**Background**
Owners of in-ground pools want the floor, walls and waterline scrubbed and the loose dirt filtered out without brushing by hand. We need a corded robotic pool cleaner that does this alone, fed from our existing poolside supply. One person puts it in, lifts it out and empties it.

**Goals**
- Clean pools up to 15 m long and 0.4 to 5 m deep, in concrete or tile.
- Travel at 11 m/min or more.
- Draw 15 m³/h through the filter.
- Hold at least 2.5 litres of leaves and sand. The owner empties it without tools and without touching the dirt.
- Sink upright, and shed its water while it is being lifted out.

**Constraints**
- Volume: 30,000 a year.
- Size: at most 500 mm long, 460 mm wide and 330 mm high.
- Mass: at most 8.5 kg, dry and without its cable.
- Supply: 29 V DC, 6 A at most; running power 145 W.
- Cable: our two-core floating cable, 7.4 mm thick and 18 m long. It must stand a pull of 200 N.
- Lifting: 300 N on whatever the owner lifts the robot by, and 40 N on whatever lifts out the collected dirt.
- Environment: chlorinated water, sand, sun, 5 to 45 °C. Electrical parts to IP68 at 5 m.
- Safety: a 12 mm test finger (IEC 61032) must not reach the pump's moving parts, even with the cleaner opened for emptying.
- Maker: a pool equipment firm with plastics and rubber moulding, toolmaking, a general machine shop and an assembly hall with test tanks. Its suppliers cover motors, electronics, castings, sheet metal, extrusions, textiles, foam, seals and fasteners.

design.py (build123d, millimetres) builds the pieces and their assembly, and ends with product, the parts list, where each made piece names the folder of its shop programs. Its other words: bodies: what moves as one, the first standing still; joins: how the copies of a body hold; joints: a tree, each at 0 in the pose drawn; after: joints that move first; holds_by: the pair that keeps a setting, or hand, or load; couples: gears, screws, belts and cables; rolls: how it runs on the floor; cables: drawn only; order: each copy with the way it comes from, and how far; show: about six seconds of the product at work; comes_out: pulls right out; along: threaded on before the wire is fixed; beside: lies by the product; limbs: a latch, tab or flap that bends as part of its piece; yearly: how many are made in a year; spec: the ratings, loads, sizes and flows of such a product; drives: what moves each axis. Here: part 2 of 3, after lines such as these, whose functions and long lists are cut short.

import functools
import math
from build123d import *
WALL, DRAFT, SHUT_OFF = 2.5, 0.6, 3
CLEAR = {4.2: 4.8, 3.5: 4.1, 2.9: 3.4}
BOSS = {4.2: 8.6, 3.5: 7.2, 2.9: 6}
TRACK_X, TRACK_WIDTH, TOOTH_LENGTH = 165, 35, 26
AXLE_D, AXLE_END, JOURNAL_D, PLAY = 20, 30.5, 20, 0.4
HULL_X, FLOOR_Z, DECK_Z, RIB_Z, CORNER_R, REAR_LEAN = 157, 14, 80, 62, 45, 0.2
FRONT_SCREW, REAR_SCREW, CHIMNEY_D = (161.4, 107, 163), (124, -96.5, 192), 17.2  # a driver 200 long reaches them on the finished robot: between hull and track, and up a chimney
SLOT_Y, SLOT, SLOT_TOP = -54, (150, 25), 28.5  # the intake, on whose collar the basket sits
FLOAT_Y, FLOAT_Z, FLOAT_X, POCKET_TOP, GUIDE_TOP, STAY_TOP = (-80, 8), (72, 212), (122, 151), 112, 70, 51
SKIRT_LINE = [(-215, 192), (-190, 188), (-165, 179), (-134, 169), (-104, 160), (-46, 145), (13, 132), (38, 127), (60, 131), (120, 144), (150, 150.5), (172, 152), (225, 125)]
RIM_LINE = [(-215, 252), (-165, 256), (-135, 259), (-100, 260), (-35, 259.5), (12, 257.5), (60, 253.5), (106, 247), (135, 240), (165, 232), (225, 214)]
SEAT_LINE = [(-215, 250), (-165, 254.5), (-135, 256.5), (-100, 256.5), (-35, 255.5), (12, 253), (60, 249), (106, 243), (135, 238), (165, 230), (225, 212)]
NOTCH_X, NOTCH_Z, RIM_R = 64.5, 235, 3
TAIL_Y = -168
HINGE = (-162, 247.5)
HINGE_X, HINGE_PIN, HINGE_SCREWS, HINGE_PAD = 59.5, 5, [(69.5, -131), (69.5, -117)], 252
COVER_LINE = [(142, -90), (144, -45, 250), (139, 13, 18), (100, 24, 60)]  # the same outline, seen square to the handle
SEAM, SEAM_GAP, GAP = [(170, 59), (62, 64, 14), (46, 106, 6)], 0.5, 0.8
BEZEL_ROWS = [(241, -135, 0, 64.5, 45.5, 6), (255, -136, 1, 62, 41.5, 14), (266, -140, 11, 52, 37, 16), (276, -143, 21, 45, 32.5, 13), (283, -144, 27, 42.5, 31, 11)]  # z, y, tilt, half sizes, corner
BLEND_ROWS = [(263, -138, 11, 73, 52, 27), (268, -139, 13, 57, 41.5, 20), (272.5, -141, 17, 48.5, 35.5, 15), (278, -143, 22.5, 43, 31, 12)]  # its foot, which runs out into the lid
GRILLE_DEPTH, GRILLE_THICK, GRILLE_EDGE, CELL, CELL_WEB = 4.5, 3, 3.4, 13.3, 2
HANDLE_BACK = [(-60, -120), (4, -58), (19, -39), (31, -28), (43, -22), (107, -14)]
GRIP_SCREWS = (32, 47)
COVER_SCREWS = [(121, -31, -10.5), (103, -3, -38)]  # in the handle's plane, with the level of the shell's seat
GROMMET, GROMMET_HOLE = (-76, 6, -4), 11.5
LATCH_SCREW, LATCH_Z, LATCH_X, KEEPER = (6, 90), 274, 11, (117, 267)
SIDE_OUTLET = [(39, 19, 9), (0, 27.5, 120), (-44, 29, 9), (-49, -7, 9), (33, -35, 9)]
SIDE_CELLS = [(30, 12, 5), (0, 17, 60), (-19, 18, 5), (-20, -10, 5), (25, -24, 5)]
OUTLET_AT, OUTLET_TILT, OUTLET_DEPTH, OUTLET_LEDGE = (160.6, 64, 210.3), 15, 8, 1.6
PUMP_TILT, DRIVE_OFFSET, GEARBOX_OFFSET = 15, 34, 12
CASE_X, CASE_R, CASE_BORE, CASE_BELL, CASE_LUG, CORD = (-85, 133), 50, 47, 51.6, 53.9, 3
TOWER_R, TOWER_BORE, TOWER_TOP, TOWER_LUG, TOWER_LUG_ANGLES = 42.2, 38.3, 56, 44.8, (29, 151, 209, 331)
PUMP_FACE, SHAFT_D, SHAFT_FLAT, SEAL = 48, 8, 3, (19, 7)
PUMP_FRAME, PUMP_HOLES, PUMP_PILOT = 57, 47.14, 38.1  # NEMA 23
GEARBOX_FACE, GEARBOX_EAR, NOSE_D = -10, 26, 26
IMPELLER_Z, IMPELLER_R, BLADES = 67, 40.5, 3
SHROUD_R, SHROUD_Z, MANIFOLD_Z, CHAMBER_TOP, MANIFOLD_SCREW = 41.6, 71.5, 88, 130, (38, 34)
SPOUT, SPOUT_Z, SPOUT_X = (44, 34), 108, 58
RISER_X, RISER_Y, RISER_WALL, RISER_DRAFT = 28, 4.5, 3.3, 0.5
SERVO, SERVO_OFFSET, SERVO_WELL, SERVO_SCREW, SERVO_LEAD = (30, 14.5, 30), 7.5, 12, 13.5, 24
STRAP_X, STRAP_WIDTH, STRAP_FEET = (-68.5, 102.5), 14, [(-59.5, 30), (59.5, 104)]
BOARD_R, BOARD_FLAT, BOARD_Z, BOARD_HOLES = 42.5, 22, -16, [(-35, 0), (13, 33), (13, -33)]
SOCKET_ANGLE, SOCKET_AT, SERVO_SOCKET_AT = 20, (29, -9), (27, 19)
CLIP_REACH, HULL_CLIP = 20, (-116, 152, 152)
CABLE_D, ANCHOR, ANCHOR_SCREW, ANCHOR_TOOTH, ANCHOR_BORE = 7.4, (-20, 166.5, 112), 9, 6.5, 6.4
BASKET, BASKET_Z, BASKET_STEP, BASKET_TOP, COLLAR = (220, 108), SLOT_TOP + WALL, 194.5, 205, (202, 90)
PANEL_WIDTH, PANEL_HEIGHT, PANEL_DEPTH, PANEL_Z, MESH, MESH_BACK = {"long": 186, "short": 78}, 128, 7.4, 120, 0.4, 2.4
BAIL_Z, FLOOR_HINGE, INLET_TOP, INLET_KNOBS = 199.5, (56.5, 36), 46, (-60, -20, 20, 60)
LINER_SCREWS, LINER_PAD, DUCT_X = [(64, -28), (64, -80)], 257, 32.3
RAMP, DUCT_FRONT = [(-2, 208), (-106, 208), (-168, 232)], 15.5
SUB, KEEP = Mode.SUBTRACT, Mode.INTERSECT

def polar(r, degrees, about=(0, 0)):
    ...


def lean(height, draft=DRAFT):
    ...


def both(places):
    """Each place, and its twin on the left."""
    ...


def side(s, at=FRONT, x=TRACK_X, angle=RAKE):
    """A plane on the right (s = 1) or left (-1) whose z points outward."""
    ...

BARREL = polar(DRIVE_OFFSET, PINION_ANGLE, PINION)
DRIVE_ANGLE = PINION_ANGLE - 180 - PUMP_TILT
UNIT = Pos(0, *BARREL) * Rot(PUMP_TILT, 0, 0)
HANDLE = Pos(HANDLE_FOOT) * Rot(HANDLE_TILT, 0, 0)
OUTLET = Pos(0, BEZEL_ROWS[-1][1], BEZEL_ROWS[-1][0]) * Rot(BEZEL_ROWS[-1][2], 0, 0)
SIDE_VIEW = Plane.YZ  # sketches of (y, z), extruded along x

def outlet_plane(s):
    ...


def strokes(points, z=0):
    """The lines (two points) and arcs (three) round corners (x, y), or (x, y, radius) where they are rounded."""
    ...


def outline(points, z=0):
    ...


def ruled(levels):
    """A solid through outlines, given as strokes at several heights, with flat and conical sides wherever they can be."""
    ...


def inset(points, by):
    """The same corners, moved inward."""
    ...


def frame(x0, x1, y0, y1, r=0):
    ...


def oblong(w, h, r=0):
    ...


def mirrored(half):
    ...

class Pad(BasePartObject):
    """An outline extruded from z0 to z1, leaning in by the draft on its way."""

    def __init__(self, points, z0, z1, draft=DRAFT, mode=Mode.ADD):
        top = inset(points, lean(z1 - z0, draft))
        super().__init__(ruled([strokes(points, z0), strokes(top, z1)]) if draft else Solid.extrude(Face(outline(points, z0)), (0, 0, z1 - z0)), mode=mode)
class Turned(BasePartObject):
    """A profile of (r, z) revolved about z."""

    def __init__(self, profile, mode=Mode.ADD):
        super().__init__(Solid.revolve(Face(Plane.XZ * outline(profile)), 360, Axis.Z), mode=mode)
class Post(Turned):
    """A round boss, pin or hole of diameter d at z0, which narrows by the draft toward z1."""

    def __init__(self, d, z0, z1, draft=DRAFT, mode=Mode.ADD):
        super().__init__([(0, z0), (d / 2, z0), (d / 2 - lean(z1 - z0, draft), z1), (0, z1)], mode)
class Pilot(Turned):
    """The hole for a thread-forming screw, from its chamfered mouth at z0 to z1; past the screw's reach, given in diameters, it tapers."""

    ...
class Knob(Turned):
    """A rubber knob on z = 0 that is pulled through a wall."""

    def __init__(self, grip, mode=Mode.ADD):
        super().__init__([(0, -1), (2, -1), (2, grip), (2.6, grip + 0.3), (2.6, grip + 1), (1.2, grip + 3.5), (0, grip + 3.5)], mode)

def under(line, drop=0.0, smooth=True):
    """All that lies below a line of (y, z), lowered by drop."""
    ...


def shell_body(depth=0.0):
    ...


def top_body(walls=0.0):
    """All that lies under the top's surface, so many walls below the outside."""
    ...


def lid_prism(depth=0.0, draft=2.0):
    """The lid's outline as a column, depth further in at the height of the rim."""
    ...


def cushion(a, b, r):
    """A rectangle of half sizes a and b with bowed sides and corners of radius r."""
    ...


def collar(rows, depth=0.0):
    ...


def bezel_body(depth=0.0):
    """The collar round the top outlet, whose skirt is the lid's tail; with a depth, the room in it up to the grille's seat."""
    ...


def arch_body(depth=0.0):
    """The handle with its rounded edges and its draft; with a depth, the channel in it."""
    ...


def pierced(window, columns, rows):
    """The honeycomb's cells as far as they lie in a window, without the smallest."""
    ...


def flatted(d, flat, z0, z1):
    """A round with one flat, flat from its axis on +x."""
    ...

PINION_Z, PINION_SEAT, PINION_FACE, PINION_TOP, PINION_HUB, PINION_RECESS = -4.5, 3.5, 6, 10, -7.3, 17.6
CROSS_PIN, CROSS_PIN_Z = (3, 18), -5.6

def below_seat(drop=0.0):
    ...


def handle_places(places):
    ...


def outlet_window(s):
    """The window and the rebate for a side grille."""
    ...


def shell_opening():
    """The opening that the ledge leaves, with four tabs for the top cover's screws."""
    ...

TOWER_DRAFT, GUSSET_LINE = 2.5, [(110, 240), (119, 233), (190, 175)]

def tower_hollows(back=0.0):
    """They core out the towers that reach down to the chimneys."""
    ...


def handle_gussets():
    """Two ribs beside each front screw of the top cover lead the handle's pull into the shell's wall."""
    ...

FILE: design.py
def make_shell():
    under_rim = (below_seat(1.3) & Pad(frame(-200, 200, -138, 126), 200, 300, 1, Mode.PRIVATE)) - lid_prism(-GAP - 1.4)
    pilots = []
    for foot in both([FRONT_SCREW]):  # each runs up to the leaning wall
        end, outward = shell_body(WALL).find_intersection_points(Axis(foot, (0, 0, 1)))[-1]
        pilots.append((Pos(foot) * Pilot(4.2, WALL, end.Z - foot[2] + 1, Mode.PRIVATE)).split(Plane(end, z_dir=outward), Keep.BOTTOM))
    with BuildPart() as recess:
        add(lid_prism(-GAP, -2))
        for y in (-142, 132):
            Pad(frame(-200, 200, y, 2 * y), 200, 300, 0)
        add(below_seat(), mode=SUB)
    with BuildPart() as fittings:
        for screw, draft, web_z in ((FRONT_SCREW, DRAFT, WALL), (REAR_SCREW, TOWER_DRAFT, 15)):
            for x, y, z in both([screw]):
                with Locations(Pos(x, y, z) * Rot(0, 0, 180 * (x < 0))):
                    Post(BOSS[4.2], WALL, 68, -draft)
                    Pad(frame(0, 40, -0.6, 0.6), web_z, 68, -0.5)
        add(handle_gussets())
        for s in (1, -1):
            Pad(frame(s * (NOTCH_X - 2), s * (NOTCH_X + 3), -180, -154.5), HINGE[1] - 5, 260, -DRAFT)
            for y in (FLOAT_Y[0] + 22, FLOAT_Y[1] - 22):  # ribs that hold the float down
                Pad(frame(s * 138, s * 170, y - 0.6, y + 0.6), FLOAT_Z[1], 260, -0.5)
        for place in handle_places(COVER_SCREWS):
            foot = place * Pos(0, 0, -7)
            with BuildPart() as wedge:
                with Locations(foot.position):
                    Pad(frame(-5.2, 5.2, -7, 5), -6, 16, -1)
                split(bisect_by=Plane(foot), keep=Keep.TOP)
            add(wedge.part)
        add(shell_body(1.2), mode=KEEP)
        add(below_seat(1.2), mode=KEEP)
    with BuildPart() as shell:
        add(shell_body())
        add(under(RIM_LINE), mode=KEEP)
        fillet([e for e in shell.faces().filter_by(GeomType.BSPLINE).edges() if e.bounding_box().min.Z > 200], RIM_R)
        add(recess.part, mode=SUB)
        add(shell_body(WALL) & (below_seat(WALL) + under_rim), mode=SUB)
        add(under(SKIRT_LINE, smooth=False), mode=SUB)
        add(shell_opening(), mode=SUB)
        add(fittings.part)
        Pad(frame(-NOTCH_X, NOTCH_X, -200, -142), NOTCH_Z, 280, -SHUT_OFF, SUB)
        add([outlet_window(s) for s in (1, -1)], mode=SUB)
        with Locations(SIDE_VIEW * Pos(*HINGE)):
            r = HINGE_PIN / 2 + 0.2
            Pad([(-r - 0.3, -8), (r + 0.3, -8), (r - 0.04, r, r - 0.1), (0.04 - r, r, r - 0.1)], -NOTCH_X - 4, NOTCH_X + 4, 0, SUB)
        add(pilots, mode=SUB)
        with Locations(*both([REAR_SCREW])):
            Pilot(4.2, WALL, 18)
        add(tower_hollows(), mode=SUB)
        add(cover_slots(), mode=SUB)
    return shell.part


def cover_slots():
    with BuildPart() as slots:
        with Locations(*[(place * Pos(0, 0, -3.5)).position for place in handle_places(COVER_SCREWS)]):
            Pad(frame(-2.3, 2.3, -6.6, 3.7, 2.2), -10, 10, 0)
    return slots.part


def lid_side(gap):
    """All that lies on the lid's side of the seam."""
    return Pad(inset(mirrored([(170, -260), *SEAM]), -gap), 150, 330, 0, Mode.PRIVATE)


def cover_prism(depth):
    """The top cover's outline as a column square to the handle's face."""
    return HANDLE * Pad(inset(mirrored(COVER_LINE), depth - 1.4), -100, 60, 1, Mode.PRIVATE)


def grommet_boss(depth=0.0):
    return HANDLE * Pos(*GROMMET) * Post(21 - 2 * depth, -depth, -70, -1, Mode.PRIVATE)


def grommet_pocket(depth=0.0):
    return HANDLE * Pos(*GROMMET) * Post(19.6 + 2 * depth, -depth, 25, -3, Mode.PRIVATE)


def behind_arch():
    return HANDLE * (arch_body(-0.1) & under(HANDLE_BACK))


def make_top_cover():
    """The cover ahead of the lid, with the handle that grows out of it."""
    arch = HANDLE * (arch_body() - under(HANDLE_BACK))
    with BuildPart() as room:
        add(top_body(1) & cover_prism(2.2))
        add(HANDLE * arch_body(WALL))
        add(grommet_boss(WALL))
        add(grommet_pocket(WALL) & top_body(0.5), mode=SUB)
    with BuildPart() as bosses:
        for place, length in zip(handle_places(COVER_SCREWS), (23, 23, 41, 41)):
            with Locations(place):
                Post(BOSS[4.2], -6, length, -DRAFT)
        add(top_body(0.5) + HANDLE * arch_body(1.2), mode=KEEP)
        with Locations(*handle_places([(*GRIP_SCREWS, 0)])):
            Post(BOSS[3.5], -15, -1.2, -DRAFT)
    with BuildPart() as cover:
        add(top_body() & cover_prism(0))
        add(behind_arch(), mode=SUB)
        add([arch, grommet_boss()])
        add([room.part, grommet_pocket()], mode=SUB)
        add(bosses.part)
        with Locations(SIDE_VIEW):
            Pad([(KEEPER[0] - 1, KEEPER[1]), (KEEPER[0] + 6, KEEPER[1]), (KEEPER[0] - 1, KEEPER[1] + 8)], -9, 9, 0)  # the latch's keeper
        add([below_seat(), lid_side(SEAM_GAP / 2)], mode=SUB)
        Pad(frame(-LATCH_X - 0.5, LATCH_X + 0.5, 100, KEEPER[0], 0.6), 250, 300, 0, SUB)
        with Locations(HANDLE * Pos(*GROMMET)):
            Post(GROMMET_HOLE, -4, 1, 0, SUB)
        for place, depth in zip(handle_places(COVER_SCREWS), (16, 16, 35, 35)):
            with Locations(place):
                Pilot(4.2, -6.5, depth)
        with Locations(*handle_places([(*GRIP_SCREWS, 0)])):
            Pilot(3.5, -15, -3)
    return cover.part


def grip_back(drop):
    """The handle's back, moved out square to itself."""
    line = [Vector(p) for p in HANDLE_BACK]
    ways = [(b - a).normalized() for a, b in zip([line[0], *line], [*line[1:], line[-1]])]
    return under([(p.X + w.Y * drop, p.Y - w.X * drop) for p, w in zip(line, ways)])


def make_handle_back():
    with BuildPart() as back:
        add(arch_body(0.1))
        add(under(HANDLE_BACK, 0.02), mode=KEEP)
        with Locations(*both([GRIP_SCREWS])):
            Post(11.8, -28, -15, 1)
        add(grip_back(2.4), mode=SUB)
        Pad(frame(-130, 130, -40, 14), -90, 0, -DRAFT, SUB)
        with Locations(*both([GRIP_SCREWS])):
            Post(7.6, -30, -17.5, 1, SUB)
            Post(CLEAR[3.5], -20, -14, 0, SUB)
    return back.part


@functools.cache
def lid_room(walls=1.0):
    """The room under the lid; beside the duct it follows the collar's foot."""
    foot = collar(BLEND_ROWS).translate((0, 0, -3.4 * walls)) - Pad(frame(-DUCT_X - 5, DUCT_X + 5, -200, -60), 240, 300, 3, Mode.PRIVATE)
    return ((top_body(walls) + foot) & lid_prism(2.2 * walls)) + bezel_body(WALL * walls)


def lid_foot():
    """All that lies under the lid's edge, which steps down to its tail."""
    return under([(-260, BEZEL_ROWS[0][0]), (TAIL_Y - 0.8, BEZEL_ROWS[0][0]), (TAIL_Y, SEAT_LINE[1][1]), *SEAT_LINE[1:]], smooth=False)


def lid_throat():
    return OUTLET * ruled([strokes(inset(cushion(*BEZEL_ROWS[-1][3:]), back), z) for back, z in ((5.6, -GRILLE_DEPTH - 1), (2.4, 0.5))])


def make_lid():
    with BuildPart() as bosses:
        for places, z in ((LINER_SCREWS, LINER_PAD), (HINGE_SCREWS, HINGE_PAD), ([LATCH_SCREW], LATCH_Z)):
            with Locations(*both(places)):
                Post(BOSS[3.5], z, 300, -DRAFT)
                Pilot(3.5, z, 300)
        add(top_body(0.5), mode=KEEP)
    tail_z, tail_y, _, *tail = BEZEL_ROWS[0]
    with BuildPart() as lip:  # shuts the notch under the tail, so that the pump draws through the intake
        with Locations((0, tail_y)):
            Pad(inset(cushion(*tail), 1.2), tail_z, NOTCH_Z + 1.2, 2)
            Pad(inset(cushion(*tail), 2.7), tail_z, NOTCH_Z, -1, SUB)
        Pad(frame(-80, 80, TAIL_Y - 1, 0), tail_z, NOTCH_Z, -2, SUB)
    with BuildPart() as lid:
        add((top_body() + collar(BLEND_ROWS)) & lid_prism())
        add(lid_side(-SEAM_GAP / 2), mode=KEEP)
        add(bezel_body())
        add([lid_room(), lid_throat()], mode=SUB)
        add(lid_foot(), mode=SUB)
        add(lip.part)
        add(bosses.part)
    return lid.part


def make_top_grille():
    rim = cushion(*BEZEL_ROWS[-1][3:])
    with BuildPart() as grille:
        Pad(inset(rim, GRILLE_EDGE), 0, GRILLE_THICK, 0)
        extrude(pierced(Face(outline(inset(rim, 6))), 3, 2), GRILLE_THICK, dir=(0, 0, 1), mode=SUB)
    return grille.part


SNAP_TABS = [(1, 2, 2.5), (3, 4, 2)]  # the edges of the side outlet that carry a catch, and how deep the shell's inside lies there
SNAP_SLOT = mirrored([(11.6, -1.3), (12.4, 0.5)])  # frees a catch's spring from the flange


def outlet_tabs():
    """Where the shoulder of each catch of a side grille lies, with y pointing out of the window."""
    places = []
    for i, j, depth in SNAP_TABS:
        window = inset(SIDE_OUTLET, OUTLET_LEDGE + lean(depth - 0.8, OUTLET_TILT + 2) + 0.15)
        a, b = (Vector(*window[k][:2], -depth - 0.25) for k in (i, j))
        places.append(Pos((a + b) / 2) * Rot(0, 0, math.degrees(math.atan2(a.Y - b.Y, a.X - b.X))))
    return places


def outlet_catch():
    """A spring that bridges two ribs, with a barb in its middle that reaches 0.8 behind the shell's wall."""
    with BuildPart() as catch:
        Pad(mirrored([(14.4, 0), (12.6, -4), (11.2, -4), (12.5, -1.1)]), 2.2, -4)
        Pad(SNAP_SLOT, 0, 3, 0, SUB)
        with Locations(SIDE_VIEW):
            Pad([(-0.5, 0), (0.95, 0), (0.95, -0.5), (-0.5, -3.8)], -2.5, 2.5, 0)
    return catch.part


def funnel(back, z0, z1):
    return ruled([strokes(inset(SIDE_OUTLET, 4.2 + back), z0), strokes(inset(SIDE_CELLS, back - 2), z1)])


def make_right_grille():  # the twin of the left one
    with BuildPart() as grille:
        Pad(SIDE_OUTLET, -0.8, 0.8, 20)
        add(funnel(0.6, -0.8, -OUTLET_DEPTH - 2))
        add(funnel(2, 0.8, -OUTLET_DEPTH), mode=SUB)
        cells = [Pos(8, 0, -OUTLET_DEPTH - 3) * f for f in pierced(Face(Pos(-8, 0) * outline(inset(SIDE_CELLS, 0.3))), 3, 2)]
        extrude(cells, 3.1, dir=(0, 0, 1), mode=SUB)
        with Locations(*outlet_tabs()):
            add(outlet_catch())
    return grille.part


def make_left_grille():
    with BuildPart() as grille:
        add(make_right_grille().mirror(Plane.YZ))
    return grille.part


def ramp_below(drop=0.0):
    return under([(RAMP[-1][0] - 20, RAMP[-1][1]), *RAMP[::-1], (60, RAMP[0][1])], drop, smooth=False)


LINER_Z, DUCT_TOP = BASKET_TOP + 0.3, 292
BASKET_GATE = COLLAR[1] / 2 - 6  # inside the basket's rim; a dimple in the liner clears its stub


def duct_front():
    """The room ahead of the duct's front wall, which leans forward."""
    return Pad(frame(-DUCT_X - 10, DUCT_X + 10, DUCT_FRONT, DUCT_FRONT + 20), LINER_Z, DUCT_TOP, SHUT_OFF, Mode.PRIVATE)


def duct_room():
    """The water's way from the riser to the top outlet."""
    return Pad(frame(-DUCT_X, DUCT_X, RAMP[-1][0] + 3.4, DUCT_FRONT + 6), LINER_Z, DUCT_TOP, -DRAFT, Mode.PRIVATE) - ramp_below() - Pos(0, -WALL) * duct_front()


def liner_hollows():
    """What the core forms under the liner: the room under the ramp, the notch that fits round the riser, and the screws' towers."""
    x = RISER_X + RISER_WALL + 0.2
    with BuildPart() as hollows:
        Pad(frame(-x, x, RISER_Y - 0.5, DUCT_FRONT + 8), LINER_Z, DUCT_TOP, RISER_DRAFT)
        Pad(frame(-x - 2, x + 2, RISER_Y, DUCT_FRONT + 8), LINER_Z, LINER_Z + WALL, 45)  # leads the riser in
        add(duct_room(), mode=SUB)
        add([duct_front(), ramp_below(RAMP[0][1] - LINER_Z)])
        with Locations(*both(LINER_SCREWS)):
            Post(16, LINER_Z - 1, LINER_PAD - WALL, 4)
        with Locations((0, SLOT_Y + BASKET_GATE)):
            Post(7, LINER_Z, LINER_Z + 0.6, 30)
    return hollows.part


def make_lid_liner():
    """It shuts the basket, and its rails and ramp make the rear duct with the lid's spine. The duct's front wall closes round the riser."""
    with BuildPart() as duct:
        Pad(frame(-DUCT_X - 3.7, DUCT_X + 3.7, RAMP[-1][0], DUCT_FRONT + 6), LINER_Z, DUCT_TOP)
        add(duct_room(), mode=SUB)
        add(top_body(1.1) + bezel_body(WALL + 0.3).split(Plane(OUTLET).offset(-GRILLE_DEPTH - 0.5), Keep.BOTTOM), mode=KEEP)
        with Locations(OUTLET):  # the notch that holds the grille against its seat
            Pad(inset(cushion(*BEZEL_ROWS[-1][3:]), GRILLE_EDGE - 0.05), -GRILLE_DEPTH - GRILLE_THICK, 0, -30, SUB)
    with BuildPart() as liner:
        Pad(frame(-COLLAR[0] / 2 - 4, COLLAR[0] / 2 + 4, SLOT_Y - COLLAR[1] / 2 - 4, RAMP[0][0], 6), LINER_Z, RAMP[0][1], 0)
        add(duct.part)
        with Locations(*both(LINER_SCREWS)):
            Post(20.4, LINER_Z, LINER_PAD, 4)
            Post(CLEAR[3.5], LINER_PAD - 4, LINER_PAD, 0, SUB)
        add(liner_hollows(), mode=SUB)
    return liner.part


def make_right_hinge_arm():
    """Its z is the hinge's axis, pointing right."""
    pad, reach = HINGE_PAD - HINGE[1], HINGE_SCREWS[-1][1] - HINGE[0] + 5
    with BuildPart() as arm:
        Pad([(-4, -4.5, 3.6), (12, -10, 16), (32, pad - 8, 12), (reach, pad - 4), (reach, pad), (25, pad, 4), (12, 2.5, 9), (-4, 5.4, 3.6)], 0, 4)
        Pad(frame(26, reach, pad - 3, pad), 4, 15.5)
        Post(HINGE_PIN, 4, 13)
        with Locations(*[Plane.XZ * Pos(y - HINGE[0], x - HINGE_X) for x, y in HINGE_SCREWS]):
            Post(CLEAR[3.5], -pad - 1, 4 - pad, 0, SUB)
    return arm.part


def make_left_hinge_arm():
    with BuildPart() as arm:
        add(make_right_hinge_arm().mirror(Plane.XZ))
    return arm.part


LATCH_FOOT = 249


def latch_line():
    """The underside of the latch, from its foot on the lid round the bend to the nose that catches under the keeper."""
    y, z = KEEPER
    return [(LATCH_SCREW[1] - 5, LATCH_Z - WALL), (97, LATCH_Z - WALL), (99.5, LATCH_FOOT), (y - 4.5, LATCH_FOOT), (y - 0.6, z - 5), (y + 1.8, z - 1), (y + 1.8, z - 0.3)]


def make_lid_latch():
    """Its x and y are the product's y and z. Its thumb pad shuts the window in the top cover, and slides under the lid's edge."""
    y, z = KEEPER
    line = latch_line()
    pad = [(y - 0.4, z + 11), (y - 2.4, z + 11), (y - 11, z + 15), (y - 12.5, z + 15), (y - 12.5, z + 13.4), (y - 11.4, z + 13.4), (y - 2.4, z + 9.2)]
    with BuildPart() as latch:
        Pad([*line[:2], (*line[2], 4.5), (*line[3], 4.5), *line[4:], (y - 0.4, z - 0.3), *pad, (y - 2.4, z - 4), (y - 6.1, LATCH_FOOT + 1.8, 2.7),
             (101.2, LATCH_FOOT + 1.8, 2.7), (98.7, LATCH_Z), (line[0][0], LATCH_Z)], -LATCH_X, LATCH_X)
        with Locations(*[Plane.XZ * Pos(LATCH_SCREW[1], s * LATCH_SCREW[0]) for s in (1, -1)]):
            Post(CLEAR[3.5], -LATCH_Z - 1, 4 - LATCH_Z, 0, SUB)
    return latch.part


def make_cable_clip():  # it only guides the cable
    with BuildPart() as clip:
        Pad(frame(-4.5, CLIP_REACH - 4.5, -4.5, 4.5, 3), 0, 3, 0)
        with Locations((CLIP_REACH, 0)):
            Post(13, 0, 9)
            Post(7.6, 0, 9, -DRAFT, SUB)
            Pad(frame(0, 9, -2.8, 2.8), 0, 9, -DRAFT, SUB)
        Post(CLEAR[3.5], 0, 3, 0, SUB)
    return clip.part


def make_cable_saddle():
    """Its two teeth and the ribs under them bite 0.5 into the cable's jacket, and lead a pull of 200 N into the hull. Its mouths flare."""
    free, bite, end = CABLE_D / 2 + 0.2, ANCHOR_BORE / 2, ANCHOR_TOOTH + 4
    bore = [(free, ANCHOR_TOOTH - 1.4), (bite, ANCHOR_TOOTH - 0.8), (bite, ANCHOR_TOOTH + 0.8), (free, ANCHOR_TOOTH + 1.4), (free + 1, end)]
    with BuildPart() as saddle:
        with Locations(SIDE_VIEW):
            Post(2 * free + 4.4, -end, end, 0)
        split(bisect_by=Plane.XY)
        Pad(oblong(2 * end, 2 * ANCHOR_SCREW + 8, 3), 0, 3, 0)
        with Locations(SIDE_VIEW):
            Turned([(0, -end), *((r, -x) for r, x in bore[::-1]), *bore, (0, end)], SUB)
        with GridLocations(0, 2 * ANCHOR_SCREW, 1, 2):
            Post(CLEAR[3.5], 0, 3, 0, SUB)
    return saddle.part


# Motor unit
SQUEEZED, LEAD_IN, PUMP_CORD = 0.78, 20, 2.5  # each O-ring enters its bore over a cone whose mouth is wider than the ring
CASE_CONE, CASE_GLAND, PUMP_CONE, PUMP_GLAND = 2.4, 3.8, 2, 3.4
CASE_SEAT, TOWER_SEAT = CASE_BORE - 0.1 + SQUEEZED * CORD, TOWER_BORE - 0.1 + SQUEEZED * PUMP_CORD
TOWER_SCREWS = [polar(TOWER_LUG, a) for a in TOWER_LUG_ANGLES]


def barrel_core(s):
    """Half of the barrel's bore, with the seat for the O-ring and the pilot holes of the lugs."""
    half, floor = (CASE_X[1] - CASE_X[0]) / 2, -CASE_CONE - CASE_GLAND
    with BuildPart() as core:
        with Locations(side(s, (0, 0), s * CASE_X[s > 0], 0)):
            Turned([(0, 0), (CASE_SEAT + lean(CASE_CONE, LEAD_IN), 0), (CASE_SEAT, -CASE_CONE), (CASE_SEAT - 0.04, floor), (CASE_BORE + 0.1, floor), (CASE_BORE + 0.1 - lean(half, 0.55), -half), (0, -half)])
            with PolarLocations(CASE_LUG, 4):
                Pilot(4.2, 0, -14, Mode.ADD)
    return core.part


def make_motor_case():
    floor = TOWER_TOP - PUMP_CONE - PUMP_GLAND
    with BuildPart() as case:
        with Locations(SIDE_VIEW):
            bell = CASE_BELL
            Turned([(0, CASE_X[0]), (bell, CASE_X[0]), (bell - 0.1, CASE_X[0] + 7.5), (CASE_R, CASE_X[0] + 10), (CASE_R, CASE_X[1] - 10), (bell - 0.1, CASE_X[1] - 7.5), (bell, CASE_X[1]), (0, CASE_X[1])])
        for s in (1, -1):
            with Locations(side(s, (0, 0), s * CASE_X[s > 0], 0)):
                with PolarLocations(0, 4):
                    Pad([(46, -4.3), (CASE_LUG + 4.3, -4, 3.8), (CASE_LUG + 4.3, 4, 3.8), (46, 4.3)], 0, -15.5, 1)
        Post(2 * TOWER_R, TOWER_TOP, 0, -DRAFT)
        with Locations(*[Rot(0, 0, a) * Pos(TOWER_LUG, 0) for a in TOWER_LUG_ANGLES]):
            Pad(frame(-6, BOSS[3.5] / 2, -BOSS[3.5] / 2, BOSS[3.5] / 2, 3.3), TOWER_TOP, 30, -DRAFT)
        add([barrel_core(s) for s in (1, -1)], mode=SUB)
        Turned([(0, TOWER_TOP), (TOWER_SEAT + lean(PUMP_CONE, LEAD_IN), TOWER_TOP), (TOWER_SEAT, TOWER_TOP - PUMP_CONE), (TOWER_SEAT - 0.04, floor), (TOWER_BORE + 0.1, floor),
                (TOWER_BORE - 0.45, 0), (0, 0)], SUB)
        with Locations(*TOWER_SCREWS):
            Pilot(3.5, TOWER_TOP, TOWER_TOP - 11)
    return case.part


def end_cover():
    """The flange and the spigot that both ends of the barrel share; its shoulder pushes the O-ring past the cone."""
    r = CASE_BORE - 0.1
    with BuildPart() as cover:
        Turned([(0, 0), (r - 2.6, 0), (r - 2.5, -10), (r - 0.6, -10), (r - 0.08, -9.2), (r, -CASE_CONE), (CASE_SEAT - 0.15, -CASE_CONE), (CASE_SEAT - 0.1, 0), (CASE_BELL, 0), (CASE_BELL, 3), (0, 3)])
        with PolarLocations(0, 4):
            Pad([(48, -7), (CASE_LUG + 4.5, -4.3, 4), (CASE_LUG + 4.5, 4.3, 4), (48, 7)], 0, 3, 0)
        with PolarLocations(CASE_LUG, 4):
            Post(CLEAR[4.2], 0, 3, 0, SUB)
    return cover.part


NOSE_END = HULL_X - CASE_X[1]
DESICCANT, BEARING = (-18, 0), (16, 5)  # 688 ball bearing
BEARING_Z = NOSE_END - SEAL[1] - 3 - BEARING[1]


def make_drive_cover():
    """Its x points to the drive shaft."""
    floor = NOSE_END - SEAL[1]
    with BuildPart() as cover:
        with Locations(Rot(0, 0, -DRIVE_ANGLE)):
            add(end_cover())
        with Locations((DRIVE_OFFSET, 0)):
            Turned([(0, 3), (NOSE_D / 2 + lean(NOSE_END - 3), 3), (NOSE_D / 2, NOSE_END - 0.8), (NOSE_D / 2 - 0.8, NOSE_END), (0, NOSE_END)])
            Post(19.6, 0, floor - 3, 1, SUB)
            with PolarLocations(0, 8):  # ribs that crush to take the bearing
                Pad(frame(7, 10.4, -1.1, 1.1), floor - 3, BEARING_Z - 1)
            seat = BEARING[0] / 2 - 0.04
            Turned([(0, BEARING_Z - 1), (seat + 0.6, BEARING_Z - 1), (seat, BEARING_Z), (seat, floor - 3), (6.6, floor - 3), (6.5, floor - 2.5), (0, floor - 2.5)], SUB)
            Post(SHAFT_D + 0.6, 0, NOSE_END, 0, SUB)
            Turned([(0, floor), (SEAL[0] / 2 - 0.03, floor), (SEAL[0] / 2 - 0.03, NOSE_END - 0.6), (SEAL[0] / 2 + 0.4, NOSE_END), (0, NOSE_END)], SUB)
        with Locations(*[(DRIVE_OFFSET - GEARBOX_OFFSET, s * GEARBOX_EAR) for s in (1, -1)]):
            Post(BOSS[3.5], GEARBOX_FACE, 0, -DRAFT)
            Pilot(3.5, GEARBOX_FACE, 0.7)
        with Locations(DESICCANT):
            Turned([(10.4, 0), (12.6, 0), (12.4, -12), (11.2, -12), (10.55, -11.2)])
    return cover.part


def make_socket_cover():
    """Its x points to the flat side of the board."""
    with BuildPart() as cover:
        with Locations(Rot(0, 0, -SOCKET_ANGLE)):
            add(end_cover())
        with Locations(*BOARD_HOLES):
            Post(BOSS[2.9], BOARD_Z, 0, -DRAFT)
            Pilot(2.9, BOARD_Z, 0)
        with Locations(SOCKET_AT):
            add(flatted(16.3, 7.4, 0, 3), mode=SUB)  # M16 panel socket with one flat
        with Locations(SERVO_SOCKET_AT):
            add(flatted(12.3, 5.4, 0, 3), mode=SUB)  # M12 panel socket with one flat
    return cover.part


PUMP_SCREWS = both([(PUMP_HOLES / 2, s * PUMP_HOLES / 2) for s in (1, -1)])
MANIFOLD_SCREWS = both([MANIFOLD_SCREW, (MANIFOLD_SCREW[0], -MANIFOLD_SCREW[1])])
CAP_TOP, GUARD_VANES, GUARD_TOP = TOWER_TOP + 3, 50, SHROUD_Z - 0.5
BRIDGE_BORE, BRIDGE_NOSE, BRIDGE_SHOULDER, BRIDGE_TOP, BRIDGE_LIP = 46, 25, 52, IMPELLER_Z - 1.5, (41.5, PUMP_FACE + 0.2)
SHAFT_HOLE, THERMAL_PAD = SHAFT_D + 1, (PUMP_FRAME, 42, 1)
BRIDGE_FOOT, SEALS_Z = PUMP_FACE + 0.8 * THERMAL_PAD[2], PUMP_FACE + 1.8
BRIDGE_R, BRIDGE_ROOT, BRIDGE_GROOVE = BRIDGE_BORE / 2 - 0.1, BRIDGE_BORE / 2 - SQUEEZED * PUMP_CORD, BRIDGE_SHOULDER + PUMP_CONE + 0.4


def bridge_inside():
    """From the pilot for the motor's NEMA 23 spigot to the floor of the seals' bore."""
    pilot, seat = PUMP_PILOT / 2 + 0.08, SEAL[0] / 2
    return [(pilot + 0.3, BRIDGE_LIP[1]), (pilot, BRIDGE_LIP[1] + 0.3), (pilot, SEALS_Z), (seat + 0.4, SEALS_Z), (seat, SEALS_Z + 1), (seat, SEALS_Z + 2 * SEAL[1]), (SHAFT_HOLE / 2, SEALS_Z + 2 * SEAL[1])]


def make_seal_housing():
    """It holds two shaft seals with grease between them, and leads the pump motor's 22 W from its flange into the pump's water with a rise of about 10 K."""
    r, lip, low, top = PUMP_FRAME / 2, BRIDGE_LIP[0] / 2, BRIDGE_LIP[1], BRIDGE_GROOVE + PUMP_GLAND
    with BuildPart() as housing:
        Turned([(SHAFT_HOLE / 2, BRIDGE_TOP), (BRIDGE_NOSE / 2, BRIDGE_TOP), (BRIDGE_R, CAP_TOP), (BRIDGE_R, BRIDGE_SHOULDER, 0.4), (r, BRIDGE_SHOULDER), (r, BRIDGE_FOOT),
                (lip, BRIDGE_FOOT, 0.4), (lip, low), *bridge_inside()])
        Turned(frame(BRIDGE_ROOT, r, BRIDGE_GROOVE, top), SUB)
    return housing.part


def make_thermal_pad():
    """Filled silicone of 3 W/m K; the motor's screws squeeze it by a fifth."""
    with BuildPart() as pad:
        with BuildSketch():
            Circle(THERMAL_PAD[0] / 2)
            Circle(THERMAL_PAD[1] / 2, mode=SUB)
        extrude(amount=THERMAL_PAD[2])
    return pad.part


def make_pump_cap():
    """A ring of vanes, less than 4 apart, keeps even a finger's tip from the impeller. They stand back from the heads of the cap's screws."""
    r, bore, cone = TOWER_BORE - 0.1, BRIDGE_BORE / 2, TOWER_TOP - PUMP_CONE
    with BuildPart() as cap:
        Turned([(r - 2.6, TOWER_TOP), (r - 2.5, PUMP_FACE + 0.3), (r - 0.6, PUMP_FACE + 0.3), (r - 0.08, PUMP_FACE + 1.1), (r, cone), (TOWER_SEAT - 0.15, cone), (TOWER_SEAT - 0.1, TOWER_TOP),
                (TOWER_R, TOWER_TOP), (TOWER_R, CAP_TOP), (bore - 0.02, CAP_TOP), (bore + 0.02, BRIDGE_SHOULDER + PUMP_CONE), (bore + lean(PUMP_CONE, LEAD_IN), BRIDGE_SHOULDER),
                (bore + 2.7, BRIDGE_SHOULDER), (bore + 2.8, TOWER_TOP)])
        with PolarLocations(0, GUARD_VANES, start_angle=90):
            Pad(frame(TOWER_R - 3.9, TOWER_R - 0.8, -0.75, 0.75), CAP_TOP, GUARD_TOP)
        with Locations(*PUMP_SCREWS):
            Post(BOSS[3.5], PUMP_FACE, TOWER_TOP, -DRAFT)
            Post(BOSS[3.5], CAP_TOP, CAP_TOP + 2.2, 10)
            Pilot(3.5, PUMP_FACE, CAP_TOP, reach=2.3, taper=8)
        for x, y in MANIFOLD_SCREWS + TOWER_SCREWS:
            with Locations(Rot(0, 0, math.degrees(math.atan2(y, x)))):
                Pad([(39, -7), (math.hypot(x, y) + 4.4, -4.4, 3.8), (math.hypot(x, y) + 4.4, 4.4, 3.8), (39, 7)], TOWER_TOP, CAP_TOP, 0)
        with Locations(*TOWER_SCREWS):
            Post(CLEAR[3.5], TOWER_TOP, CAP_TOP, 0, SUB)
        with Locations(*MANIFOLD_SCREWS):
            Post(BOSS[3.5], MANIFOLD_Z, CAP_TOP, -DRAFT)
            Pilot(3.5, MANIFOLD_Z, MANIFOLD_Z - 11.5, reach=2.3, taper=8)
            Post(4, TOWER_TOP, MANIFOLD_Z - 13, 1, SUB)
    return cap.part


BLADE_ROWS = [(0, 2, 0.25), (10, 0.5, 0.65), (28, 0, 0.95), (50, 0, 1), (72, 0, 0.8), (88, 0, 0.5), (100, 0, 0.25)]  # angle, how far the tip is cut back, share of the full thickness
BLADE_LEAD, BLADE_THICK, BLADE_EDGE, BLADE_Z = (23, 45), (3, 1.6), 0.9, 6  # lead at the leading and the trailing edge, thickness at root and tip
HUB_R, HUB_RIM, HUB_TOP, SHAFT_TOP = 17, 4, 17, 14


def blade_rise(angle):
    """The height of a blade's middle; its lead grows evenly from edge to edge."""
    first, last = BLADE_LEAD
    return BLADE_Z + angle / 360 * (first + (last - first) * angle / BLADE_ROWS[-1][0] / 2)


def blade_section(angle, back, share):
    z, root, tip = blade_rise(angle), *(max(share * thick, BLADE_EDGE) / 2 for thick in BLADE_THICK)
    return Rot(0, 0, angle) * (Plane.XZ * outline([(HUB_R - 1.5, z - root), (IMPELLER_R - back, z - tip), (IMPELLER_R - back, z + tip), (HUB_R - 1.5, z + root)]))


def under_blades():
    """The room under the blades, up to their middle."""
    ramp = Solid.make_loft([Rot(0, 0, angle) * (Plane.XZ * outline(frame(HUB_R - 1, 50, -3, blade_rise(angle)))) for angle, _, _ in BLADE_ROWS])
    return [Rot(0, 0, k * 360 / BLADES) * ramp for k in range(BLADES)]


def make_impeller():
    """Cambered blades on a hollow hub. Turning clockwise from above at 2800 rpm, it lifts about 13 m3/h against 8 kPa and takes 0.3 N m."""
    roof = HUB_TOP - WALL
    with BuildPart() as impeller:
        Turned([(0, 0), (HUB_R + 0.5, 0), (HUB_R + 0.3, HUB_TOP - 0.7), (HUB_R - 0.4, HUB_TOP), (0, HUB_TOP)])
        add(under_blades(), mode=SUB)
        Post(2 * HUB_R - 0.4, 0, HUB_TOP - 1, -DRAFT)
        with PolarLocations(0, BLADES):
            add(Solid.make_loft([blade_section(*row) for row in BLADE_ROWS]))
        Turned([(7.05, 0), (7.3, roof, 1), (HUB_R - 2.6, roof, 1.5), (HUB_R - 2.4, HUB_RIM), (HUB_R + 1, HUB_RIM), (HUB_R + 1, 0)], SUB)
        add(flatted(SHAFT_D + 0.1, SHAFT_FLAT + 0.05, 0, SHAFT_TOP), mode=SUB)
        Turned([(0, 0), (4.7, 0), (4.55, 6), (3, 7), (0, 7)], SUB)
        Post(4.4, SHAFT_TOP, HUB_TOP, 0, SUB)
    return impeller.part


SILL, MANIFOLD_TOP, BAFFLE_Y = MANIFOLD_Z + WALL, CHAMBER_TOP + WALL, -23
RISER_FLOOR = [(-36, SILL), (-44.5, SILL), (-75, 133)]
RISER_MOUTH = [(11, 320), (11, 227), (RISER_Y, 203), (RISER_Y, 150)]  # its sides stand back where the liner's floor swings past


def chamber():
    return Turned([(0, SHROUD_Z), (SHROUD_R + 1.6, SHROUD_Z), (SHROUD_R, SHROUD_Z + 3), (SHROUD_R - lean(CHAMBER_TOP - SHROUD_Z - 3), CHAMBER_TOP), (0, CHAMBER_TOP)], Mode.PRIVATE)


def riser_below(drop=0.0):
    return under([(-120, 196 - drop), *((y, z - drop * (1.7 if z > SILL else 1)) for y, z in RISER_FLOOR[:0:-1]), (60, SILL - drop)], smooth=False)


def spout_bore(s):
    return side(s, (0, SPOUT_Z), 0, 0) * Pad(oblong(*SPOUT, 5), SPOUT_X, 20, DRAFT, Mode.PRIVATE)

def make_manifold():
    """The impeller's shroud, the diverter's chamber with a spout to each side, and the riser to the lid's duct."""
    outer = SHROUD_R + 2.5
    with BuildPart() as riser:
        Pad(frame(-RISER_X - RISER_WALL, RISER_X + RISER_WALL, -90, BAFFLE_Y + RISER_WALL), MANIFOLD_Z, 215, RISER_DRAFT)
        add(riser_below(WALL), mode=SUB)
        add(UNIT.inverse() * (top_body(1.3) & SIDE_VIEW * Pad([*RISER_MOUTH, (90, 150), (90, 320)], -60, 60, 0, Mode.PRIVATE)), mode=KEEP)
    with BuildPart() as manifold:
        Turned([(0, SHROUD_Z), (outer + 0.3, SHROUD_Z), (outer + 0.5, MANIFOLD_Z), (outer, SILL), (outer - lean(MANIFOLD_TOP - SILL), MANIFOLD_TOP - 1), (outer - 1.5, MANIFOLD_TOP), (0, MANIFOLD_TOP)])
        add(riser.part)
        with Locations(*[side(s, (0, SPOUT_Z), 0, 0) for s in (1, -1)]):
            Pad(oblong(SPOUT[0] + 4.4, SPOUT[1] + 4.4, 7), SPOUT_X, 25, -DRAFT)
        for x, y in MANIFOLD_SCREWS:
            with Locations(Rot(0, 0, math.degrees(math.atan2(y, x)))):
                Pad([(42, -3.4), (math.hypot(x, y) + 4.2, -4.2, 3.8), (math.hypot(x, y) + 4.2, 4.2, 3.8), (42, 3.4)], MANIFOLD_Z, SILL, 0)
        with Locations(*MANIFOLD_SCREWS):
            Post(CLEAR[3.5], MANIFOLD_Z, SILL, 0, SUB)
        with Locations((SERVO_OFFSET, 0, MANIFOLD_TOP)):
            Pad(oblong(SERVO[0] + 14.6, SERVO[1] + 4.6, 2), 0, SERVO_WELL)
            Pad(oblong(SERVO[0] + 10.3, SERVO[1] + 0.3), 0, SERVO_WELL, -DRAFT, SUB)
            with GridLocations(0, 2 * SERVO_SCREW, 1, 2):
                Post(BOSS[3.5], SERVO_WELL, 0, -DRAFT)
                Pad(oblong(2, 10), 0, SERVO_WELL - 1)
                Pilot(3.5, SERVO_WELL, 0.5)
        add([chamber(), spout_bore(1), spout_bore(-1)], mode=SUB)
        add(Pad(frame(-RISER_X, RISER_X, -100, BAFFLE_Y), SILL, 220, -RISER_DRAFT, Mode.PRIVATE) - riser_below(), mode=SUB)
        Post(DIVERTER_HUB + PLAY, CHAMBER_TOP - 1, MANIFOLD_TOP, 0, SUB)
        Post(DIVERTER_HUB + PLAY + 1, CHAMBER_TOP, CHAMBER_TOP + 0.5, 45, SUB)
    return manifold.part


DIVERTER_R, DIVERTER_TOP, DIVERTER_OPEN, SPLINE_END = 40.2, CHAMBER_TOP - 1, 82, CHAMBER_TOP - 3.5
DIVERTER_HUB, DIVERTER_RING, RING_Z = 10, 41.15, (SILL - 5.5, SILL - 0.5)
BARS, BAR_PITCH, BAR_WIDTH = 5, 9.2, 2


def diverter_window(z0, z1):
    """The opening, which looks to the rear."""
    (x, y), front = polar(60, DIVERTER_OPEN / 2 - 90), BAFFLE_Y - lean(z1 - z0, SHUT_OFF)
    return Pad([(x * front / y, front), (x, y), (-x, y), (-x * front / y, front)], z0, z1, -SHUT_OFF, Mode.PRIVATE)


def behind_bars():
    """The room in the diverter as the bars leave it; they deepen toward the roof."""
    r, sill, roof = DIVERTER_R - 1.7, RING_Z[1], DIVERTER_TOP - WALL
    return Turned([(0, sill), (r, sill), (r - lean(roof - sill, SHUT_OFF), roof, 2), (0, roof)], Mode.PRIVATE)


def diverter_bars():
    """They straighten the jet, and keep fingers from the impeller when the lid is open."""
    sill = RING_Z[1]
    with BuildPart() as bars:
        with GridLocations(BAR_PITCH, 0, BARS, 1):
            Pad(frame(-BAR_WIDTH / 2, BAR_WIDTH / 2, -DIVERTER_RING, BAFFLE_Y + 2), sill, DIVERTER_TOP)
        Turned([(0, sill), (DIVERTER_R + lean(DIVERTER_TOP - sill), sill), (DIVERTER_R, DIVERTER_TOP, 1.5), (0, DIVERTER_TOP)], KEEP)
        add(behind_bars(), mode=SUB)
    return bars.part


def servo_spline(play, z0, z1):
    """The usual servo spline: 25 teeth, 5.9 across."""
    return Pad([polar((2.95, 2.65)[k % 2] + play, k * 180 / 25) for k in range(50)], z0, z1, 0, Mode.PRIVATE)


def make_diverter():
    """Its hub runs in the manifold's roof and its closed ring in the shroud, so the servo bears none of the jet's side load."""
    r, hub, (low, high) = DIVERTER_R, DIVERTER_HUB / 2, RING_Z
    with BuildPart() as diverter:
        Turned([(1.7, SPLINE_END - WALL), (5.2, SPLINE_END - WALL), (5.3, DIVERTER_TOP - WALL), (r - 2.2, DIVERTER_TOP - WALL, 2), (r - 1.75, low), (DIVERTER_RING + 0.04, low),
                (DIVERTER_RING, high - 0.9), (r + lean(DIVERTER_TOP - high), high), (r, DIVERTER_TOP, 1.5), (hub, DIVERTER_TOP), (hub, MANIFOLD_TOP - 0.3), (3.4, MANIFOLD_TOP - 0.3), (1.7, MANIFOLD_TOP - 2)])
        add(servo_spline(0.04, SPLINE_END, MANIFOLD_TOP), mode=SUB)
        add(diverter_window(high, MANIFOLD_TOP), mode=SUB)
        add(diverter_bars())
    return diverter.part


def lead_slot():
    """Open at its foot, so that the cap goes over the servo's lead."""
    top = SERVO_LEAD - SERVO_WELL + 2
    return SIDE_VIEW * Pad([(-2.6, 0), (2.6, 0), (1.9, top, 1.5), (-1.9, top, 1.5)], -SERVO[0] / 2, -SERVO[0], 0, Mode.PRIVATE)


def make_servo_cap():
    high = SERVO[2] - SERVO_WELL
    with BuildPart() as cap:
        Pad(oblong(SERVO[0] + 14.6, SERVO[1] + 4.6, 2), 0, high + 2, 1)
        Pad(oblong(10, 2 * SERVO_SCREW + 8.4, 4), 0, WALL, 0)
        Pad(oblong(SERVO[0] + 10.6, SERVO[1] + 1), 0, high, 1, SUB)
        with GridLocations(0, 2 * SERVO_SCREW, 1, 2):
            Post(CLEAR[3.5], 0, WALL, 0, SUB)
        add(lead_slot(), mode=SUB)
    return cap.part


DUCT_MOUTH, DUCT_START, DUCT_GAP = [(16, 176, 9), (99.5, 176, 26), (104.5, 234.7, 9), (16, 239.5, 9)], SPOUT_X - 8, 0.3
DUCT_END = Plane(SIDE_VIEW.location.inverse() * outlet_plane(1).offset(-4.2).location)  # the parting line, just behind the mouth


def duct_body(back, past=0.0):
    """A side duct along z, from the manifold's spout to the shell's window; back is taken off all round."""
    neck = lambda x, grow: Pos(*polar(SPOUT_Z, 90 + PUMP_TILT, BARREL)) * Rot(0, 0, PUMP_TILT) * outline(inset(oblong(*SPOUT, 5), back + grow), x)
    return Solid.make_loft([neck(DUCT_START - past, 0.05 + lean(past)), neck(SPOUT_X + 0.5, -0.04), outline(inset(DUCT_MOUTH, back), 150), outline(inset(DUCT_MOUTH, back - 0.4), 172)], True)


def make_right_duct():
    """Its mouth follows the shell's inside, so that the pump draws little water in through an idle outlet."""
    with BuildPart() as duct:
        add(duct_body(0))
        add(duct_body(1.8), mode=SUB)
        add(SIDE_VIEW.location.inverse() * shell_body(WALL + DUCT_GAP), mode=KEEP)
    return duct.part


def make_left_duct():
    with BuildPart() as duct:
        add(make_right_duct().mirror(Plane.XZ))
    return duct.part


def make_motor_strap():
    """Its z runs across the robot, and its origin lies on the barrel's axis."""
    (rear, low), (front, high) = ((y, z - BARREL[1]) for y, z in STRAP_FEET)
    r, out = CASE_R, CASE_R + 3
    with BuildPart() as strap:
        Pad([(-r, low), (-r, r, r - 0.5), (r, r, r - 0.5), (r, high), (front + 5, high), (front + 5, high + 3), (out, high + 3), (out, out, out - 2.5), (-out, out, out - 2.5),
             (-out, low + 3), (rear - 5, low + 3), (rear - 5, low)], 0, STRAP_WIDTH)
        for y, z in ((rear, low), (front, high)):
            with Locations(Plane.XZ * Pos(y, STRAP_WIDTH / 2)):
                Post(CLEAR[4.2], -z - 4, 1 - z, 0, SUB)
    return strap.part


def make_control_board():
    with BuildPart() as board:
        with BuildSketch():
            Circle(BOARD_R)
            with Locations((BOARD_FLAT, 0)):
                Rectangle(BOARD_R, 2 * BOARD_R, align=(Align.MIN, Align.CENTER), mode=SUB)
            with Locations(*BOARD_HOLES):
                Circle(1.6, mode=SUB)
        extrude(amount=1.6)
    return board.part


# Filter basket. Its origin lies under its middle, on the floor.
BASKET_WALL, BARB, PIN_HOLE, CATCH, HOOK_Z = 2.4, 0.6, 3.91, 8, 47.5
PIVOT_PIN = (4, 12)
BAIL_PIN_Y, FLOOR_PIN_X = COLLAR[1] / 2 + 4.7, BASKET[0] / 2 + 4.1  # under their heads, which keep bail and floor on
BAIL_PIN_END, FLOOR_PIN_END = (head - PIVOT_PIN[1] for head in (BAIL_PIN_Y, FLOOR_PIN_X))
PANEL_PLACES, PANEL_COLUMNS = {"long": (90, 270), "short": (0, 180)}, {"long": 4, "short": 3}


def panel_place(angle):
    """The middle of a window, on the wall's outside, with z pointing out of the basket."""
    reach = BASKET[angle % 180 == 90] / 2 - lean(PANEL_Z - BASKET_Z)
    return Rot(0, 0, angle) * Pos(reach, 0, PANEL_Z) * Rot(0, -DRAFT, 0) * SIDE_VIEW.location


def basket_room(back=BASKET_WALL):
    with BuildPart() as room:
        Pad(inset(oblong(*BASKET, 6), back), BASKET_Z, BASKET_STEP - back)
        Pad(inset(oblong(*COLLAR, 6), back), BASKET_STEP - back, BASKET_TOP)
    return room.part


def make_basket_frame():
    w, d = BASKET[0] / 2, BASKET[1] / 2
    with BuildPart() as basket:
        Pad(oblong(*BASKET, 6), BASKET_Z, BASKET_STEP)
        Pad(oblong(*COLLAR, 6), BASKET_STEP, BASKET_TOP)
        with Locations(*[side(s, FLOOR_HINGE, 0, 0) for s in (1, -1)]):
            Pad([(-10, -4.3), (4.2, -4.1, 4), (4.2, 4.1, 4), (-10, 4.3)], FLOOR_PIN_END - 1.9, w + 0.4, 0)
        add(basket_room(), mode=SUB)
        for size, angles in PANEL_PLACES.items():
            with Locations(*map(panel_place, angles)):
                Pad(oblong(PANEL_WIDTH[size], PANEL_HEIGHT, 3), -4, 1, 0, SUB)
        for s in (1, -1):
            Pad(frame(-4.5, 4.5, s * (COLLAR[1] / 2 - 1), s * (BAIL_PIN_END - 1.2)), BASKET_TOP, BASKET_STEP - BASKET_WALL)
            with Locations(Plane.XZ * Pos(0, BAIL_Z)):
                Post(PIN_HOLE, -s * BAIL_PIN_END, -s * (COLLAR[1] / 2 + 1), 0, SUB)
            with Locations(side(s, FLOOR_HINGE, 0, 0)):
                Post(PIN_HOLE, FLOOR_PIN_END, w + 1, 0, SUB)
        with Locations(SIDE_VIEW):
            Pad([(0.5 - d, HOOK_Z), (-d - 1.4, HOOK_Z), (-d - 1.4, HOOK_Z - 1.5), (0.5 - d, HOOK_Z - 6)], -CATCH, CATCH, 0)
    return basket.part


FLOOR_PLATE = BASKET_Z - WALL
INLET = (SLOT[0] + 1, SLOT[1] + 1)
INLET_LEDGE = INLET[1] / 2 + 7.5


def inlet_hollows(back=0.0):
    """The passage over the hull's collar, and behind a wall the pocket for the flap's knobs."""
    x, y = INLET[0] / 2, INLET[1] / 2
    return [Pad(inset(frame(-x, x, y0, y1, 3), -back), FLOOR_PLATE - 1, INLET_TOP - WALL + back, 1, Mode.PRIVATE) for y0, y1 in ((-y, y), (y + BASKET_WALL, y + 12))]


TAB_BACK = [(-BASKET[1] / 2 - out, z) for out, z in ((3.6, FLOOR_PLATE), (3.85, 54.4), (10.4, 65))]


def barb_window(into_tab=0.0):
    """The way through the floor by which the mould reaches the barb."""
    d, top = BASKET[1] / 2, HOOK_Z + 0.2
    return ruled([strokes(frame(-x, x, -d - back - into_tab, front - d), z) for x, back, front, z in ((CATCH + 1.4, 2, 1.3, FLOOR_PLATE), (CATCH + 0.3, 1.8, 0.2, top))])


def tab_width():
    """The latch's tab narrows upward, since the mould shuts along its edges."""
    return Pad(frame(-CATCH - 6, CATCH + 6, -BASKET[1], 0), FLOOR_PLATE, 70, SHUT_OFF, Mode.PRIVATE)


def make_basket_floor():
    w, d = BASKET[0] / 2, BASKET[1] / 2
    low = FLOOR_PLATE - FLOOR_HINGE[1]
    ear = [(-20.5, low, 0), (4.5, low, 0), (4.5, 4.5, 4), (-5, 4.5, 4), (-20.5, -4, 0)]
    with BuildPart() as latch:  # a tab that flares for a finger, and its barb
        Pad(frame(-w, w, -d - 3, 1 - d), FLOOR_PLATE, BASKET_Z, 0)
        with Locations(SIDE_VIEW):
            Pad([*TAB_BACK, (-d - 9, 66), (-d - 2, 55), (-d - 1.8, HOOK_Z + 0.2), (-d - 2, FLOOR_PLATE)], -w, w, 0)
            Pad([(-d - 2.4, HOOK_Z + 0.2), (-d - 0.1, HOOK_Z + 0.2), (-d - 0.1, HOOK_Z + 1.2), (-d - 2.4, HOOK_Z + 6)], -CATCH, CATCH, 0)
        add(tab_width(), mode=KEEP)
    with BuildPart() as floor:
        Pad(frame(-w, w, -d, d - 0.4, 6), FLOOR_PLATE, BASKET_Z, 0)
        Pad(frame(-INLET[0] / 2 - 2.2, INLET[0] / 2 + 2.2, -INLET[1] / 2 - 2.2, INLET[1] / 2 + 14.2, 5), BASKET_Z, INLET_TOP, 1)
        add(inlet_hollows(), mode=SUB)
        Pad(oblong(SLOT[0] - 2, SLOT[1] - 2, 3), INLET_TOP - 3, INLET_TOP, 0, SUB)
        with Locations(*[(x, INLET_LEDGE) for x in INLET_KNOBS]):
            Post(4.2, INLET_TOP - 3, INLET_TOP, 0, SUB)
        for s in (1, -1):
            Pad(frame(s * (w - 8), s * (w + 2), d - 18, d - 6), FLOOR_PLATE, BASKET_Z, 0)
            with Locations(side(s, FLOOR_HINGE, w + 0.8, 0)):
                Pad([(y, s * z, r) for y, z, r in ear], 0, 3, 0)
                Post(4.3, 0, 3, 0, SUB)
        add(latch.part)
        add(barb_window(), mode=SUB)
    return floor.part


def make_inlet_flap():
    with BuildPart() as flap:
        Pad(frame(-INLET[0] / 2 - 1, INLET[0] / 2 + 1, -INLET[1] / 2 - 1.5, INLET_LEDGE + 5, 4), 0, -1.4, 0)
        with Locations(*[(x, INLET_LEDGE) for x in INLET_KNOBS]):
            Knob(WALL)
    return flap.part


def make_basket_bail():
    x, y = COLLAR[0] / 2 + 0.8, COLLAR[1] / 2 + 0.4
    with BuildPart() as bail:
        Pad([(-4.5, y), (x, y, 7), (x, -y, 7), (-4.5, -y), (-4.5, -y - 4), (x + 4.4, -y - 4, 11), (x + 4.4, y + 4, 11), (-4.5, y + 4)], -5, 4.5)
        with Locations(Plane.XZ):
            Pad([(-6, -6), (0, -6), (0, -5), (-4.4, -5, 4.3), (-4.4, 4.5, 4.3), (0, 4.5), (0, 6), (-6, 6)], -60, 60, 0, SUB)
            Post(4.3, -60, 60, 0, SUB)
    return bail.part


def panel_cell(size):
    return (PANEL_WIDTH[size] - 3.7) / PANEL_COLUMNS[size], (PANEL_HEIGHT - 3.7) / 2


def panel_barbs(size):
    """One over and one under each column of cells."""
    columns = PANEL_COLUMNS[size]
    return [Rot(0, 0, a) * Pos((k - (columns - 1) / 2) * panel_cell(size)[0], PANEL_HEIGHT / 2 - 0.15) for a in (0, 180) for k in range(columns)]


def filter_mesh(size):
    with BuildPart() as mesh:
        with BuildSketch():
            RectangleRounded(PANEL_WIDTH[size] - MESH_BACK, PANEL_HEIGHT - MESH_BACK, 2)
        extrude(amount=MESH)
    return mesh.part


def filter_panel(size):
    w, h = PANEL_WIDTH[size] - 0.3, PANEL_HEIGHT - 0.3
    cell_w, cell_h = panel_cell(size)
    with BuildPart() as panel:
        Pad(oblong(w + 6, h + 6, 5), 0, 1.6, 0)
        Pad(oblong(w, h, 3), 0, -PANEL_DEPTH)
        with GridLocations(cell_w, cell_h, PANEL_COLUMNS[size], 2):
            Pad(oblong(cell_w - 3, cell_h - 3, 0.8), -PANEL_DEPTH, 1.6, -2, SUB)
        with Locations(*panel_barbs(size)):
            Pad(frame(-6, 6, 0, 4), 0, 1.6, -5, SUB)
            with Locations(SIDE_VIEW):
                Pad([(-1, -2.55), (BARB + 0.15, -2.55), (BARB + 0.15, -3.1), (-0.2, -6.5), (-1, -6.5)], -5, 5, 0)
        with Locations((0, 0, -PANEL_DEPTH)):
            add(filter_mesh(size), mode=SUB)
    return panel.part


def make_long_panel():
    return filter_panel("long")


def make_short_panel():
    return filter_panel("short")


def make_long_mesh():
    return filter_mesh("long")


def make_short_mesh():
    return filter_mesh("short")


# Bought parts
SHAFT_END = TRACK_X + PINION_SEAT - CASE_X[1] - GEARBOX_FACE
PUMP_SHAFT_END = IMPELLER_Z + SHAFT_TOP - PUMP_FACE
TAPPED, GEARBOX_SHAFT_D = 7, 10


def pan_screw(d, length, head, high, point):
    with BuildPart() as screw:
        Turned([(0, -length), (d * (0.1 if point > 1 else 0.4), -length), (d / 2, point - length), (d / 2, 0), (head / 2, 0), (head / 2, high, 0.5 * high), (0, high)])
        with PolarLocations(0, 2, angular_range=180):
            Pad(oblong(head / 2, head / 8), high, high / 3, 10, SUB)
    return screw.part


def tapping_screw(d, length):
    return pan_screw(d, length, 1.9 * d, 0.83 * d, 0.8 * d)


def o_ring(bore, cord):
    with BuildPart() as seal:
        Torus((bore + cord) / 2, cord / 2)
    return seal.part


def motor_shaft(end):
    """Hard-chromed and ground where the seals run, and tapped M4."""
    r = SHAFT_D / 2
    return Turned([(0, -10), (r, -10), (r, end - 0.5), (r - 0.5, end), (2, end), (2, end - TAPPED), (0, end - TAPPED)], Mode.PRIVATE)


def make_drive_shaft():
    with BuildPart() as shaft:
        add(motor_shaft(SHAFT_END))
        Post(GEARBOX_SHAFT_D, -10, BEARING_Z - GEARBOX_FACE - 0.4, 0)  # its shoulder keeps the bearing in
        with Locations(SIDE_VIEW * Pos(0, SHAFT_END - PINION_SEAT + CROSS_PIN_Z)):
            Post(CROSS_PIN[0] + 0.04, -5, 5, 0, SUB)
    return shaft.part


def make_pump_shaft():
    with BuildPart() as shaft:
        add(motor_shaft(PUMP_SHAFT_END))
        Pad(frame(SHAFT_FLAT, 5, -5, 5), PUMP_SHAFT_END - SHAFT_TOP - 0.3, PUMP_SHAFT_END, 0, SUB)
    return shaft.part


def bearing_ring(bore, outside):
    with BuildPart() as race:
        Turned(frame(bore / 2, outside / 2, 0, BEARING[1]))
    return race.part


def make_drive_motor():
    with BuildPart() as motor:
        with Locations((-GEARBOX_OFFSET, 0)):
            Turned([(0, 0), (21, 0), (21, -26), (19.3, -26), (19.3, -83, 1.5), (15, -83), (15, -90, 1), (0, -90)])
            Pad(oblong(10, 2 * GEARBOX_EAR + 9, 4), -3, 0, 0)
            with GridLocations(0, 2 * GEARBOX_EAR, 1, 2):
                Post(CLEAR[3.5], -3, 0, 0, SUB)
        Post(GEARBOX_SHAFT_D + 0.06, -10.1, 0, 0, SUB)
    return motor.part


def make_pump_motor():
    r, bore = PUMP_FRAME / 2, SHAFT_D / 2 + 0.03
    with BuildPart() as motor:
        Pad(oblong(PUMP_FRAME, PUMP_FRAME, 7), -3, 0, 0)
        Turned([(0, 1.6), (PUMP_PILOT / 2, 1.6), (PUMP_PILOT / 2, -3), (r, -3), (r, -58), (27, -58), (27, -72, 3), (0, -72)])
        Post(2 * bore, -10.1, 2, 0, SUB)
        with Locations(*PUMP_SCREWS):
            Post(4.5, -3, 0, 0, SUB)
    return motor.part


def make_shaft_seal():  # 8 x 19 x 7; its rubber case is 0.2 larger when free
    r, out = SHAFT_D / 2, SEAL[0] / 2
    with BuildPart() as seal:
        Turned([(r, 0), (out - 0.4, 0), (out, 0.4), (out, SEAL[1]), (out - 1.5, SEAL[1]), (out - 1.5, 1.8), (r + 2, 1.8), (r + 2, 6), (r + 0.8, 6), (r, 5), (r + 0.7, 2)])
    return seal.part


def make_servo():
    with BuildPart() as servo:
        with Locations((SERVO_OFFSET, 0)):
            Pad(oblong(SERVO[0], SERVO[1], 1.5), 0, SERVO[2], 0)
            Pad(oblong(SERVO[0] + 10, SERVO[1]), 5, 7, 0)
        Post(6.06, 0, 4.1, 0, SUB)
    return servo.part
